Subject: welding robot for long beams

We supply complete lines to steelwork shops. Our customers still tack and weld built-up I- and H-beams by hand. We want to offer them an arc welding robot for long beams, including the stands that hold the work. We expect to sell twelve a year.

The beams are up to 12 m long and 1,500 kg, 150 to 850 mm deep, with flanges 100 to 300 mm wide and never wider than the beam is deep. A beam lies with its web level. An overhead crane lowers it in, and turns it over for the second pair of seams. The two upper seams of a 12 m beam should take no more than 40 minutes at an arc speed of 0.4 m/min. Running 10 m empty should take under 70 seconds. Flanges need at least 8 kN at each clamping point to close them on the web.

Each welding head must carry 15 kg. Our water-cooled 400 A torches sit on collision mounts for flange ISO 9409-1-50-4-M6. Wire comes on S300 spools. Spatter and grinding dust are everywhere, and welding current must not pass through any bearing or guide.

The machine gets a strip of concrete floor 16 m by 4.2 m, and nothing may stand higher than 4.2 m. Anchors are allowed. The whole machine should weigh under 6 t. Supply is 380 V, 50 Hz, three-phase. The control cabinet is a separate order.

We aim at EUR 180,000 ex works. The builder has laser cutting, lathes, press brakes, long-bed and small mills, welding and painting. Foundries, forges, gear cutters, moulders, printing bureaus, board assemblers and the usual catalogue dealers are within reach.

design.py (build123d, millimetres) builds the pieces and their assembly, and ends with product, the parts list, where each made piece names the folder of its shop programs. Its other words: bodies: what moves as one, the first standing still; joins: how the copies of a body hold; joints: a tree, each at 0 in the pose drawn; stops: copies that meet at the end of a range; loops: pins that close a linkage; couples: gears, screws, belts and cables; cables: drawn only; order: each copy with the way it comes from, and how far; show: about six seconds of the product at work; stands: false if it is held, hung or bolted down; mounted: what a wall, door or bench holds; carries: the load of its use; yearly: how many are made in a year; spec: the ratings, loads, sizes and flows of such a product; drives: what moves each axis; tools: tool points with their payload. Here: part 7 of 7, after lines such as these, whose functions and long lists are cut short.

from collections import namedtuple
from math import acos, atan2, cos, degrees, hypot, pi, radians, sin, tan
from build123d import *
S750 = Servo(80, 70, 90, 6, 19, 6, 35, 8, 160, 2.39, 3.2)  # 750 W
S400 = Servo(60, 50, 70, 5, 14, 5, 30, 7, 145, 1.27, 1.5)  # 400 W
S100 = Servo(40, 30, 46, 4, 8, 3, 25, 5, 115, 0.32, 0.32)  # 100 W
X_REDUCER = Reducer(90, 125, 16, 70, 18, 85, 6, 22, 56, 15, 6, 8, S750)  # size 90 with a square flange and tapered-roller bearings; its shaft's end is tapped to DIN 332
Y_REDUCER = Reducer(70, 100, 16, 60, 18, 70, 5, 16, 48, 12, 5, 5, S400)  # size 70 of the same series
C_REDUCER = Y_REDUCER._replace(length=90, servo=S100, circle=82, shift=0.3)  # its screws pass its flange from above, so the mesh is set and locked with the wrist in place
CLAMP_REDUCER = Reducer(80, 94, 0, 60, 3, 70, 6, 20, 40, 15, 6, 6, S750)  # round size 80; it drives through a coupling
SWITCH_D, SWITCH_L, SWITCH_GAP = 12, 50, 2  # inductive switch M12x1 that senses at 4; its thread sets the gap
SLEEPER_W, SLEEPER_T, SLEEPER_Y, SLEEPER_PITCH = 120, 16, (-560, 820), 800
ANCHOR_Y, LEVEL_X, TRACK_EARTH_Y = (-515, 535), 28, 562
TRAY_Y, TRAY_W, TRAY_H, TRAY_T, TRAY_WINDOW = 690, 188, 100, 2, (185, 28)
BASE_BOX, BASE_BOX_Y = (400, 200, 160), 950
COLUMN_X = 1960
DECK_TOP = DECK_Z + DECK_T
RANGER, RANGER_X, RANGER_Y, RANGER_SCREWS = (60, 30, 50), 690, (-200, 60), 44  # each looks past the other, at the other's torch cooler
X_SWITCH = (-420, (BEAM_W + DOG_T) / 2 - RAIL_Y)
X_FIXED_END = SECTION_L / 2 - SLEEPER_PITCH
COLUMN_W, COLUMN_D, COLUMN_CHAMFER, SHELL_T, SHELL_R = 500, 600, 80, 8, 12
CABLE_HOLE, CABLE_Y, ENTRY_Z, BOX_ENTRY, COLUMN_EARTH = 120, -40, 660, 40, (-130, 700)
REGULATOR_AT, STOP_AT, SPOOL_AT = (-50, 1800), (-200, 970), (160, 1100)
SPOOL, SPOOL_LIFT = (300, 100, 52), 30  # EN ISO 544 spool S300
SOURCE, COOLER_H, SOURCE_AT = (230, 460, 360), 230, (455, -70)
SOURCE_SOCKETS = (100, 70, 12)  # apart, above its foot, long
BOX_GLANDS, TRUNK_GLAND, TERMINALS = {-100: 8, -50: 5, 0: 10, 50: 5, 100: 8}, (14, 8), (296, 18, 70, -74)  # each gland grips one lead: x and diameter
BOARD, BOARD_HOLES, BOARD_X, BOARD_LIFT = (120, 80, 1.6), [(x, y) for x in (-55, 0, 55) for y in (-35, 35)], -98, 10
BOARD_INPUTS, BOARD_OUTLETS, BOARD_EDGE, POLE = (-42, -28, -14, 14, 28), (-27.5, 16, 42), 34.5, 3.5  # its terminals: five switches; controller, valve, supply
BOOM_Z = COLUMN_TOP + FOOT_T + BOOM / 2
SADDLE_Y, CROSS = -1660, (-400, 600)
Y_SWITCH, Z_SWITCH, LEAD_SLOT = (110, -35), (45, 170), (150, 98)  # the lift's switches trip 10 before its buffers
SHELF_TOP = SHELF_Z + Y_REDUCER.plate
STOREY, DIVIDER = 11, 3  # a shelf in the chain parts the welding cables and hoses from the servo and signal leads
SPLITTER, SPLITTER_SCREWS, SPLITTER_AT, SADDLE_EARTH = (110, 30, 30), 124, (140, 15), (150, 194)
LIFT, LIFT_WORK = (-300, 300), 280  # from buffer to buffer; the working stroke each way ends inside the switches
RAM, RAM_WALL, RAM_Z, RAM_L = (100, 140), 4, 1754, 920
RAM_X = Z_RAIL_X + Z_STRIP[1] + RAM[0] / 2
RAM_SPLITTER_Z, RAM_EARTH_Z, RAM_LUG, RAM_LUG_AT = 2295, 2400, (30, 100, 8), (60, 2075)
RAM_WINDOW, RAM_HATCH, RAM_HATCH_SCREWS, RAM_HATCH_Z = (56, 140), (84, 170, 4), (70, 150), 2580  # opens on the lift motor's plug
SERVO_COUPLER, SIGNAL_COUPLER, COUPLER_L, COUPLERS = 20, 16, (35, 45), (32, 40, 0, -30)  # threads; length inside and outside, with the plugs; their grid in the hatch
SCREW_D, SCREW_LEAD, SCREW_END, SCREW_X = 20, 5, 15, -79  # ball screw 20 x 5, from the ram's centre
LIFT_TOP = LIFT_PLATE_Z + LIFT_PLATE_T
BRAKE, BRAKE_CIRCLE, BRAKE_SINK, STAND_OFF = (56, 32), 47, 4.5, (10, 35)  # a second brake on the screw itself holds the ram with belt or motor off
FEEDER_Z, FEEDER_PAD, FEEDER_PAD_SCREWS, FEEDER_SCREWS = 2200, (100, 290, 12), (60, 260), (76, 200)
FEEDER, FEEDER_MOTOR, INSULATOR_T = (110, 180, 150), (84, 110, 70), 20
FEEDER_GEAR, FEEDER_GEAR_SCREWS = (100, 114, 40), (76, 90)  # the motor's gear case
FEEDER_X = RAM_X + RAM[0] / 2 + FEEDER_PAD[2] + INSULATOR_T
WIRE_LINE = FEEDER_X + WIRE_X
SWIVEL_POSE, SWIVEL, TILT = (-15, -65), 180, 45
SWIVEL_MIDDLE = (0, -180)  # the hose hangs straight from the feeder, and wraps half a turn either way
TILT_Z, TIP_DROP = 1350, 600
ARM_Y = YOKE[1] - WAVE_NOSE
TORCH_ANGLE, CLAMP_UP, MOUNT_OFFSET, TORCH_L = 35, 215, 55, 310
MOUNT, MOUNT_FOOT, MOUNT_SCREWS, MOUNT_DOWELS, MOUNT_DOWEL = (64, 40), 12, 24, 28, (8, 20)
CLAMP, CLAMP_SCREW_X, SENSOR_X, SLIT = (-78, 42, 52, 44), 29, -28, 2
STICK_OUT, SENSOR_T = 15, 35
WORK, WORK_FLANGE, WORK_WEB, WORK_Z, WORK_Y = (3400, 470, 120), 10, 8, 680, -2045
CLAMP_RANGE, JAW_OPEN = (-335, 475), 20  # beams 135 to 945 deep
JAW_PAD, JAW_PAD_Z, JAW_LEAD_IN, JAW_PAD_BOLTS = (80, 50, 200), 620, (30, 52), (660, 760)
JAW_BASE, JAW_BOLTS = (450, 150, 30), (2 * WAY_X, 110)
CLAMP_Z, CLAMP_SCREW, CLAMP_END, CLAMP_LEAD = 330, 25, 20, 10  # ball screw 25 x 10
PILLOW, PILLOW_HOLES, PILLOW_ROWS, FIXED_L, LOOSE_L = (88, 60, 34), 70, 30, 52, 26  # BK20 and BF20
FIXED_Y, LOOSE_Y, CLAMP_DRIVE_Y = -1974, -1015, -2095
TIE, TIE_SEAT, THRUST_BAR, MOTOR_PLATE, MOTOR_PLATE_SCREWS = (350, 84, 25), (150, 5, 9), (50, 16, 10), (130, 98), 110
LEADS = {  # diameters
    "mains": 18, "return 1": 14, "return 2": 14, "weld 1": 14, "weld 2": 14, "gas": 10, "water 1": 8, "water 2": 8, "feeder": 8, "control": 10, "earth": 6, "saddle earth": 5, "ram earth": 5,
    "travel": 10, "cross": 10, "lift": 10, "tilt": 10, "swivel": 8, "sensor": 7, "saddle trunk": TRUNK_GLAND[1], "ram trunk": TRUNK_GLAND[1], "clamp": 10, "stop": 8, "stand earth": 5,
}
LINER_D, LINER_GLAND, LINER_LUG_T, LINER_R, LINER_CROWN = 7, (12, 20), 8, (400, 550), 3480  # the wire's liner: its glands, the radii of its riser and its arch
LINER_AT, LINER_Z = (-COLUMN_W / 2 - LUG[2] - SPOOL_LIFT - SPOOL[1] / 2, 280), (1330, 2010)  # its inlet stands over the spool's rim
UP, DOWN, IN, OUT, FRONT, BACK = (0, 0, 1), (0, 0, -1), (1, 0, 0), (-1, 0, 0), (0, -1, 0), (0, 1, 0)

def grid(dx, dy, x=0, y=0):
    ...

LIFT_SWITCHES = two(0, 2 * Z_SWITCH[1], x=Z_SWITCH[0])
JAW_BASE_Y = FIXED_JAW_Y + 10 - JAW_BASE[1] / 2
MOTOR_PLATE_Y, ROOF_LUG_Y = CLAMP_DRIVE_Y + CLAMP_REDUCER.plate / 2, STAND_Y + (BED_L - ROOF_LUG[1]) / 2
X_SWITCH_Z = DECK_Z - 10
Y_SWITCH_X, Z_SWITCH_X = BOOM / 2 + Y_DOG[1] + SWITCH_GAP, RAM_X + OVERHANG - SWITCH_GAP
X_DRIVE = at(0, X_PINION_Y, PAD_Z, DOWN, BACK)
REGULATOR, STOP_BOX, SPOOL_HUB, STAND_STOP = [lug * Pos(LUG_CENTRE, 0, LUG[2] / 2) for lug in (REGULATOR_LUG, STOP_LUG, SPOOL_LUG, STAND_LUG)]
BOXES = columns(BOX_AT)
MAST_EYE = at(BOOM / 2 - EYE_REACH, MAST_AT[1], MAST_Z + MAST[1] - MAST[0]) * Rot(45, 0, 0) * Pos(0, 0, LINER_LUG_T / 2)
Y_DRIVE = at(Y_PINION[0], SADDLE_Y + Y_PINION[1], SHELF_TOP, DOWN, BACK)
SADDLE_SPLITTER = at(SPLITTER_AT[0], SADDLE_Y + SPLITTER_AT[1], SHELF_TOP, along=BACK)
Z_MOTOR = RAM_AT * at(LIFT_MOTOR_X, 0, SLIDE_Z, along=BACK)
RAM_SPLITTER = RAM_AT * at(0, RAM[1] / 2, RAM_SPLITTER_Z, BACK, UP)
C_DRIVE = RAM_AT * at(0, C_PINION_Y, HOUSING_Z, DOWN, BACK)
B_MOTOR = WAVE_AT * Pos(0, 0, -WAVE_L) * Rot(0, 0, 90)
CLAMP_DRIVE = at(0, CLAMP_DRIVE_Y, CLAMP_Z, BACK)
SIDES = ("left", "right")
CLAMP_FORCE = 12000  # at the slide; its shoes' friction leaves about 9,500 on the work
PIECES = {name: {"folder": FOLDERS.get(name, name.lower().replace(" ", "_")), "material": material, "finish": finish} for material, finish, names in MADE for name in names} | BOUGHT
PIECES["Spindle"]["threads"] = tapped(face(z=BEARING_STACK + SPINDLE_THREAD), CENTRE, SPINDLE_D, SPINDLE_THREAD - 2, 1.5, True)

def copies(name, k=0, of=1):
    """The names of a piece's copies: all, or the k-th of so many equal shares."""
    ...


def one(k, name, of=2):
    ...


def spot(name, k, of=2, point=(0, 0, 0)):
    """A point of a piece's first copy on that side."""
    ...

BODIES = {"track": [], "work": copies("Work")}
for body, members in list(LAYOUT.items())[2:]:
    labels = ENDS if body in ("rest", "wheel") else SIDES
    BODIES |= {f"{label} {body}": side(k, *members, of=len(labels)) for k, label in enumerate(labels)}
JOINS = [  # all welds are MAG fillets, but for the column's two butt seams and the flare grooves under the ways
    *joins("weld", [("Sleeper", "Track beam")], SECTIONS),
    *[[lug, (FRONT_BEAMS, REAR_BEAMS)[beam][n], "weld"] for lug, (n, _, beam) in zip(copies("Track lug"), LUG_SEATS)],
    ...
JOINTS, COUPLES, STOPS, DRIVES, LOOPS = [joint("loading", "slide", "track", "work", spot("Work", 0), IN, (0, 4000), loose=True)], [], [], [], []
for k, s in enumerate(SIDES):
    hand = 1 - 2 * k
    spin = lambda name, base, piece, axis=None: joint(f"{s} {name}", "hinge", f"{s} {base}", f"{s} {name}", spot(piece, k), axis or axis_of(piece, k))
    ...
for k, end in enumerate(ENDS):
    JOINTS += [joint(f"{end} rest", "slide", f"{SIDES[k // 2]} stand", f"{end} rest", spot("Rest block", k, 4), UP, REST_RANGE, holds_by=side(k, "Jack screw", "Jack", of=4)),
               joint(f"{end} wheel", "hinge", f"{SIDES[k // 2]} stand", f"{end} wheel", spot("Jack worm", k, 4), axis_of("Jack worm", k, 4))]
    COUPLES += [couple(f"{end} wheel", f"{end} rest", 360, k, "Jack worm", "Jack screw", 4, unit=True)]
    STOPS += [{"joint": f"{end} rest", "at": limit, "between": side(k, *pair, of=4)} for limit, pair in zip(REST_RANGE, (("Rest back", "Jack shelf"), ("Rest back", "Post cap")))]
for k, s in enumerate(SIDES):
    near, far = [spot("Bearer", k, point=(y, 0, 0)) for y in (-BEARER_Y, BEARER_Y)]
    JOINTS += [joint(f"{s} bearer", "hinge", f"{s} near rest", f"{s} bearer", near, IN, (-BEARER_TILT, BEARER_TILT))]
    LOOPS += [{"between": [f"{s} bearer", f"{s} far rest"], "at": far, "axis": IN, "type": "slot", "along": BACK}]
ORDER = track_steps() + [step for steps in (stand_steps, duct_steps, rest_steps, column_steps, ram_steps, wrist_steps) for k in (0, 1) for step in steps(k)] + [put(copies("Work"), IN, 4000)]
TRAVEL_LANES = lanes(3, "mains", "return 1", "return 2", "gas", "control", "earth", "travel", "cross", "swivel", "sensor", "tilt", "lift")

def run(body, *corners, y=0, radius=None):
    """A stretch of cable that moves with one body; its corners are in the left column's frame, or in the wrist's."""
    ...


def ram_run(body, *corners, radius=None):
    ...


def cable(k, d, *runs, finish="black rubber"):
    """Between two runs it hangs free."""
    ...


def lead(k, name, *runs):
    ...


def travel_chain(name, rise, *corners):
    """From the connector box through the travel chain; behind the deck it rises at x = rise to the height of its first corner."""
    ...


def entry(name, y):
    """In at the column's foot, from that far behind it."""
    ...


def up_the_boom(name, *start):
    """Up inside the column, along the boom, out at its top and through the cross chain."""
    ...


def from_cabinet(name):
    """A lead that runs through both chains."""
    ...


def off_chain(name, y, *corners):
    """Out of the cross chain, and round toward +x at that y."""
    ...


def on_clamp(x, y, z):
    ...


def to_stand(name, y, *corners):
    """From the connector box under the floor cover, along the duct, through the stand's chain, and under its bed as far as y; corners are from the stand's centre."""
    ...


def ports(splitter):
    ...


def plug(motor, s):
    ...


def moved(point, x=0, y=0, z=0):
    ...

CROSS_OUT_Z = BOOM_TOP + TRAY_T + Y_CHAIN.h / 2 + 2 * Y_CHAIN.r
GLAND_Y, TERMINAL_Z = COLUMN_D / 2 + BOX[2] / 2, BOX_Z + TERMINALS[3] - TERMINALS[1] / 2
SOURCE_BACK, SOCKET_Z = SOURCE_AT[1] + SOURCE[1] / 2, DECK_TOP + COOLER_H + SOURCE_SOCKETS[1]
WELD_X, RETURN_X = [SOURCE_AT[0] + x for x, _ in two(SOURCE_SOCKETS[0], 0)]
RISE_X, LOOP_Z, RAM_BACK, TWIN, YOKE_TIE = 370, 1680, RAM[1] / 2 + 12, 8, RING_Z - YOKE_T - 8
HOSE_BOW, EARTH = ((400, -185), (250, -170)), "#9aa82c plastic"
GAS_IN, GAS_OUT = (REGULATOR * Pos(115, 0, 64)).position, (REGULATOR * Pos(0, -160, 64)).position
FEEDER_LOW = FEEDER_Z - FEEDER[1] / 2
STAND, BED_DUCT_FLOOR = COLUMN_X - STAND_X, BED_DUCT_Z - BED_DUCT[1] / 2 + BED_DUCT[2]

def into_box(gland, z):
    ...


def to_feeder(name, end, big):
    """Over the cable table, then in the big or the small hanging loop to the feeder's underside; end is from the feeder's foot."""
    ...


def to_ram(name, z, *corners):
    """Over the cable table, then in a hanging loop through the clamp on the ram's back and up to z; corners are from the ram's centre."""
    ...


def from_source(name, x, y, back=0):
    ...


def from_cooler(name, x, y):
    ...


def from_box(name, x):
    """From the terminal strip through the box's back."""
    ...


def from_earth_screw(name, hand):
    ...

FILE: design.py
def column_cables(k):
    travel_plug, stop, mains_z = plug(X_DRIVE * Pos(0, 0, -X_REDUCER.length), S750), (STOP_BOX * Pos(0, 65, 28)).position, SOCKET_Z + 150
    switch, ranger, earth = Vector(*X_SWITCH, X_SWITCH_Z + SWITCH_L), Vector(RANGER_X - RANGER[0] / 2, RANGER_Y[k], DECK_TOP + 25), Vector(-COLUMN_EARTH[0], COLUMN_D / 2 + 3, COLUMN_EARTH[1] + 5)
    inlet, reel = Vector(*LINER_AT, LINER_Z[0] - LINER_LUG_T), Vector(LINER_AT[0], SPOOL_AT[0] + SPOOL[0] / 2 - 12, SPOOL_AT[1] + 12)
    y = lambda name: TRAY_Y + TRAVEL_LANES[name]
    return [
        lead(k, "mains", *travel_chain("mains", SOURCE_AT[0], (SOURCE_AT[0], SOURCE_BACK, mains_z))),
        *[lead(k, name, *travel_chain(name, x, (x, SOURCE_BACK + SOURCE_SOCKETS[2], SOCKET_Z))) for name, x in (("return 1", RETURN_X - TWIN), ("return 2", RETURN_X + TWIN))],
        lead(k, "gas", *travel_chain("gas", RISE_X, (240, y("gas"), 900), moved(GAS_IN, y=100, z=-650), moved(GAS_IN, y=100), GAS_IN)),
        lead(k, "control", *travel_chain("control", RISE_X, (0, y("control"), 800), *into_box(2, 800))),
        lead(k, "earth", *travel_chain("earth", RISE_X, (earth.X, y("earth"), earth.Z + 35), moved(earth, z=35), earth)),
        lead(k, "travel", *travel_chain("travel", RISE_X, (0, y("travel"), 620), (0, travel_plug.Y, 620), travel_plug)),
        cable(k, 8, run("carriage", stop, moved(stop, z=-50), (-COLUMN_W / 2 - 10, stop.Y + 60, 855), (-COLUMN_W / 2 - 10, GLAND_Y, 855), *into_box(0, 855))),
        cable(k, 5, run("carriage", switch, moved(switch, z=30), (switch.X, 420, switch.Z + 30), (-200, 420, switch.Z + 30), (-200, 420, 780), *into_box(1, 780))),
        cable(k, 5, run("carriage", ranger, moved(ranger, x=-40), (ranger.X - 40, 480, ranger.Z), (260, 480, ranger.Z), (260, 480, 780), *into_box(3, 780))),
        cable(k, 8, run("carriage", (WELD_X, SOURCE_BACK, 870), (WELD_X, 450, 870), *into_box(4, 870))),
        lead(k, "gas", *up_the_boom("gas", GAS_OUT, moved(GAS_OUT, z=-80), (275, 215, 1400), (200, 360, 1290), (200, 360, ENTRY_Z - STOREY), *entry("gas", 360)),
             *to_feeder("gas", (28, 14), False)),
        lead(k, "water 1", *from_cooler("water 1", WELD_X - 47, 375), *to_feeder("water 1", (18, 20), False)),
        lead(k, "feeder", *from_source("feeder", WELD_X - 32, 390), *to_feeder("feeder", (95, 25), True)),
        lead(k, "weld 1", *from_source("weld 1", WELD_X - TWIN, 408, SOURCE_SOCKETS[2]), *to_feeder("weld 1", (84, 33), True)),
        lead(k, "weld 2", *from_source("weld 2", WELD_X + TWIN, 426, SOURCE_SOCKETS[2]), *to_feeder("weld 2", (72, 43), True)),
        lead(k, "water 2", *from_cooler("water 2", WELD_X + 40, 442), *to_feeder("water 2", (62, 50), True)),
        cable(k, 1.2, run("carriage", reel, inlet), finish="copper"),
        cable(k, LINER_D, run("carriage", inlet, (*LINER_AT, LINER_Z[1] + 200), *[(MAST_EYE * Pos(0, 0, z)).position for z in (-180, 30)], radius=LINER_R[0]),
              ram_run("ram", (WIRE_LINE - 170, LINER_R[1], LINER_CROWN), (WIRE_LINE, 0, LINER_CROWN), (WIRE_LINE, 0, FEEDER_Z + FEEDER[1] / 2 + 25), radius=LINER_R[1]), finish="grey plastic"),
    ]


def saddle_cables(k):
    sockets, motor = ports(SADDLE_SPLITTER), moved(plug(Y_DRIVE * Pos(0, 0, -Y_REDUCER.length), S400), y=-SADDLE_Y)
    into = lambda x, y, n, up: ((x, y, sockets[n].Z + up), moved(sockets[n], z=up), sockets[n])
    cross = Vector(Y_SWITCH_X + SWITCH_L, Y_SWITCH[0], BOOM_Z + Y_SWITCH[1])
    low, high = [Vector(Z_SWITCH_X - SWITCH_L, y, BOOM_Z + z) for y, z in LIFT_SWITCHES]
    slot, trunk, earth = LEAD_SLOT[1], Vector(SPLITTER_AT[0], SPLITTER_AT[1] + SPLITTER[0] / 2, SHELF_TOP + 18), Vector(*SADDLE_EARTH, SHELF_TOP + 4)
    return [
        lead(k, "cross", *from_cabinet("cross"), off_chain("cross", 215, (motor.X + 20, 215, CROSS_OUT_Z - STOREY), (motor.X + 20, 20, motor.Z + 80), moved(motor, z=80), motor)),
        lead(k, "saddle trunk", *from_box("saddle trunk", TRUNK_GLAND[0] / 2), off_chain("saddle trunk", 235, (trunk.X, 235, trunk.Z), trunk)),
        lead(k, "saddle earth", *from_earth_screw("saddle earth", 1), off_chain("saddle earth", 255, (earth.X, 255, earth.Z), moved(earth, y=5))),
        cable(k, 5, ram_run("saddle", cross, moved(cross, x=25), *into(cross.X + 25, cross.Y, 1, 50))),
        cable(k, 5, ram_run("saddle", low, moved(low, x=-20), (low.X - 20, slot, low.Z), (171, slot, low.Z), *into(171, slot, 2, 38))),
        cable(k, 5, ram_run("saddle", high, moved(high, x=-29), (high.X - 29, slot, high.Z), *into(high.X - 29, slot, 3, 25))),
    ]

def ram_cables(k):
    sockets = ports(RAM_SPLITTER)
    lift, swivel = [moved(plug(motor, s), -RAM_X, -SADDLE_Y) for motor, s in ((Z_MOTOR, S400), (C_DRIVE * Pos(0, 0, -C_REDUCER.length), S100))]
    tilt, trunk = plug(B_MOTOR, S400), Vector(0, (RAM[1] + SPLITTER[2]) / 2, RAM_SPLITTER_Z - SPLITTER[0] / 2)
    feed, brake = Vector(FEEDER_X + FEEDER_MOTOR[2], (2 * k - 1) * (FEEDER[0] / 2 + 25), FEEDER_Z - FEEDER_GEAR[0] / 2), Vector(RAM_X + SCREW_X, BRAKE[0] / 2, LIFT_TOP + 14)
    couplers = dict(zip(("lift", "tilt", "collision", "sensor"), grid(*COUPLERS)))
    inside, outside, below = RAM[1] / 2 + RAM_HATCH[2] - COUPLER_L[0], RAM[1] / 2 + RAM_HATCH[2] + COUPLER_L[1], RAM_HATCH_Z - 160

    def to_hatch(name, y, mouth):
        """Up at that y, and into a coupler's plug."""
        x, z = -couplers[name][0], RAM_HATCH_Z + couplers[name][1]
        return (x, y, below), (x, y, z), (x, mouth, z)

    on_ram = lambda *corners: [moved(Vector(corner), x=RAM_X) for corner in corners]
    from_hatch = lambda name, y, *corners: ram_run("ram", *on_ram(*to_hatch(name, y, inside)[::-1], *corners))
    to_torch = lambda x, y, past, side_y, bow, end: (run("yoke", (x, y, YOKE_TIE), (x, y, 1490), (75, past, 1440), (90, past, 1330)), run("yoke", (bow, side_y, 1170), (bow, side_y, 1130)),
                                                     run("torch", on_clamp(*end[:2], end[2] + 40), on_clamp(*end)))
    return [
        lead(k, "lift", *from_cabinet("lift"), *to_ram("lift", 2270, *to_hatch("lift", 155, outside))),
        lead(k, "lift", from_hatch("lift", -32, (lift.X, lift.Y, below), lift)),
        lead(k, "swivel", *from_cabinet("swivel"), *to_ram("swivel", 2150, (swivel.X, swivel.Y, 2150), swivel)),
        lead(k, "tilt", *from_cabinet("tilt"), *to_ram("tilt", 2255, *to_hatch("tilt", 175, outside))),
        lead(k, "tilt", from_hatch("tilt", -50), run("yoke", (-6, 0, YOKE_TIE), (-6, 0, 1470), (0, tilt.Y + 70, 1470), moved(tilt, y=70), tilt)),
        lead(k, "sensor", *from_cabinet("sensor"), *to_ram("sensor", 2240, *to_hatch("sensor", 165, outside))),
        lead(k, "sensor", from_hatch("sensor", -10, (20, 25, below - 200), (20, 25, below - 250)), *to_torch(5, 4, 46, 40, 250, (-14, CLAMP[2] / 2 + SENSOR_T / 2, 25))),
        lead(k, "ram trunk", *from_box("ram trunk", -TRUNK_GLAND[0] / 2), *to_ram("ram trunk", 2130, moved(trunk, z=-35), trunk)),
        lead(k, "ram earth", *from_earth_screw("ram earth", -1), *to_ram("ram earth", RAM_EARTH_Z, (20, RAM[1] / 2 + 3, RAM_EARTH_Z), (3.5, RAM[1] / 2 + 3, RAM_EARTH_Z))),
        cable(k, 5, ram_run("ram", sockets[3], moved(sockets[3], y=20), *on_ram(*to_hatch("collision", 140, outside)))),
        cable(k, 5, from_hatch("collision", 15, (30, -15, below - 100), (30, -15, below - 150)), *to_torch(5, -4, 34, -25, 220, (-MOUNT_OFFSET, ARM_Y + 13, MOUNT[0] / 2))),
        cable(k, 5, ram_run("ram", sockets[2], moved(sockets[2], y=35), moved(sockets[2], -45, 35, 50), *on_ram((-45, RAM_BACK, below + 50), (-45, RAM_BACK, brake.Z)), (brake.X, RAM_BACK, brake.Z), brake)),
        cable(k, 5, ram_run("ram", sockets[0], moved(sockets[0], y=25), (FEEDER_X + 25, sockets[0].Y + 25, sockets[0].Z), (FEEDER_X + 25, FEEDER[0] / 2, sockets[0].Z))),
        cable(k, 6, ram_run("ram", feed, moved(feed, z=-25), moved(feed, y=25 * (1 - 2 * k), z=-25))),
        cable(k, 24, ram_run("ram", (WIRE_LINE, 0, FEEDER_LOW - 35), (WIRE_LINE, 0, FEEDER_LOW - 100)), run("yoke", (*HOSE_BOW[k], 1480), (*HOSE_BOW[k], 1400)),
              run("torch", on_clamp(0, 0, TORCH_L - CLAMP_UP + 40), on_clamp(0, 0, TORCH_L - CLAMP_UP))),
    ]


def board_cables(k):
    """From the junction box's terminal strip to the board's terminals."""
    to_column = lambda p: Vector((1 - 2 * k) * p.X + COLUMN_X, p.Y, p.Z)
    wire = lambda *corners: cable(k, 3, run("carriage", *[to_column((BOXES[k] * Pos(corner)).position) for corner in corners]), finish="light grey plastic")
    strip, mouth, z = TERMINALS[3] + TERMINALS[1] / 2, BOARD_EDGE + 4, BOARD_LIFT + BOARD[2] + 3
    return ([wire((BOARD_X + x, strip, z), (BOARD_X + x, -mouth, z)) for x in BOARD_OUTLETS]
            + [wire((BOARD_X + x, strip, 60), (BOARD_X + x, mouth + 15, 60), (BOARD_X + x, mouth + 15, z), (BOARD_X + x, mouth, z)) for x in BOARD_INPUTS])


def stand_cables(k):
    motor, bolt = plug(CLAMP_DRIVE * Pos(0, 0, -CLAMP_REDUCER.length), S750), Vector(-9, WORK_Y - JAW_PAD[1] / 2, JAW_PAD_Z - 8)
    earth, sleeper = Vector(MOTOR_PLATE_SCREWS / 2, FIXED_Y - 6.5, CLAMP_Z - PILLOW[2] + 4), Vector(COLUMN_X - X_FIXED_END + 6.5, TRACK_EARTH_Y, SLEEPER_T + 4)
    stop, behind, gap = (STAND_STOP * Pos(0, 65, 28)).position, JAW_BASE_Y - JAW_BASE[1] / 2 - 25, (FIXED_Y + MOTOR_PLATE_Y) / 2
    low = lambda name: BED_DUCT_FLOOR + LEADS[name] / 2
    return [
        cable(k, 5, run("track", (sleeper.X + 220, BASE_BOX_Y - BASE_BOX[1] / 2, 8), moved(sleeper, 220, z=-12), moved(sleeper, 120, z=-12), moved(sleeper, 80), sleeper), finish=EARTH),
        lead(k, "stand earth", *to_stand("stand earth", gap, (earth.X, gap, earth.Z), earth)),
        lead(k, "clamp", *to_stand("clamp", behind + 80, (motor.X, motor.Y - 34, low("clamp")), moved(motor, y=-34), motor)),
        *[lead(k, name, *to_stand(name, gap - turn, (x, behind, low(name)), (x, behind, bolt.Z), (x, bolt.Y + y, bolt.Z), moved(bolt, y=y)))
          for name, turn, x, y in (("return 1", 70, -70, -TWIN), ("return 2", 40, -88, TWIN))],
        lead(k, "stop", *to_stand("stop", gap, (stop.X - 35, stop.Y, low("stop")), moved(stop, x=-35), stop)),
    ]


CABLES = [line for k in (0, 1) for lines in (column_cables, saddle_cables, ram_cables, board_cables, stand_cables) for line in lines(k)]


def both(**axes):
    return {f"{s} {axis}": value for axis, value in axes.items() for s in SIDES}


FILLET_TILT, ARC_GAP, WELD_L = 45 - TORCH_ANGLE, 1.5, 700
FILLET_OUT, FILLET_UP = TIP_DROP * sin(radians(FILLET_TILT)), TIP_DROP * cos(radians(FILLET_TILT))
FILLET_LIFT = round(WORK_Z + (WORK[2] + WORK_WEB) / 2 + ARC_GAP + FILLET_UP - TILT_Z, 1)


def aimed(k, way):
    """Points a torch at 45 degrees into the corner of the web and the far (1) or near (-1) flange; its seam sensor then leads toward +x or -x."""
    seam = WORK_Y + WORK[1] / 2 + way * (WORK[1] / 2 - WORK_FLANGE - ARC_GAP)
    swivel = SWIVEL_MIDDLE[k] - 90 * way * (1 - 2 * k)
    return {f"{SIDES[k]} cross": round(seam - way * FILLET_OUT - SADDLE_Y, 1), f"{SIDES[k]} swivel": swivel - SWIVEL_POSE[k], f"{SIDES[k]} tilt": -FILLET_TILT}


product = {
    "name": "Twin-column beam welding robot",
    "yearly": 12,
    "pieces": PIECES,
    "bodies": BODIES,
    "joins": JOINS,
    "joints": JOINTS,
    "couples": COUPLES,
    "loops": LOOPS,
    "stops": STOPS,
    "drives": DRIVES,
    "tools": [{"on": one(k, "Torch"), "at": spot("Torch", k), "payload_kg": 15} for k in (0, 1)],
    "cables": CABLES,
    "order": ORDER,
    "show": [
        {"move": both(lift=LIFT_WORK / 2), "seconds": 0.3},
        {"move": aimed(0, 1) | aimed(1, -1), "seconds": 0.8},
        {"move": both(lift=FILLET_LIFT), "seconds": 0.4},
        {"move": both(travel=WELD_L), "seconds": 1.3, "steady": True},
        {"move": both(lift=LIFT_WORK), "seconds": 0.4},
        {"move": aimed(0, -1) | aimed(1, 1), "seconds": 0.9},
        {"move": both(lift=FILLET_LIFT), "seconds": 0.4},
        {"move": both(travel=0), "seconds": 1.3, "steady": True},
        {"move": both(lift=LIFT_WORK, clamp=JAW_OPEN), "seconds": 0.5},
    ],
    "carries": [{"on": copies("Bearer"), "newtons": 15000}],  # a beam of 12 m
    "stands": False,  # the site's anchors hold it down, and the site's fence keeps people out of its reach
    "mounted": copies("Sleeper") + copies("Floor rail") + copies("Connector box") + copies("Chain duct") + copies("Floor cover"),
    "spec": {"grams": 5000000, "volts": 380,
             "loads": [{"on": one(0, jaw), "newtons": CLAMP_FORCE, "way": way, "at": spot(jaw, 0, point=(0, 0, WORK_Z + WORK[2] / 2 - JAW_PAD_Z))} for jaw, way in (("Fixed pad", FRONT), ("Sliding pad", BACK))]},
}
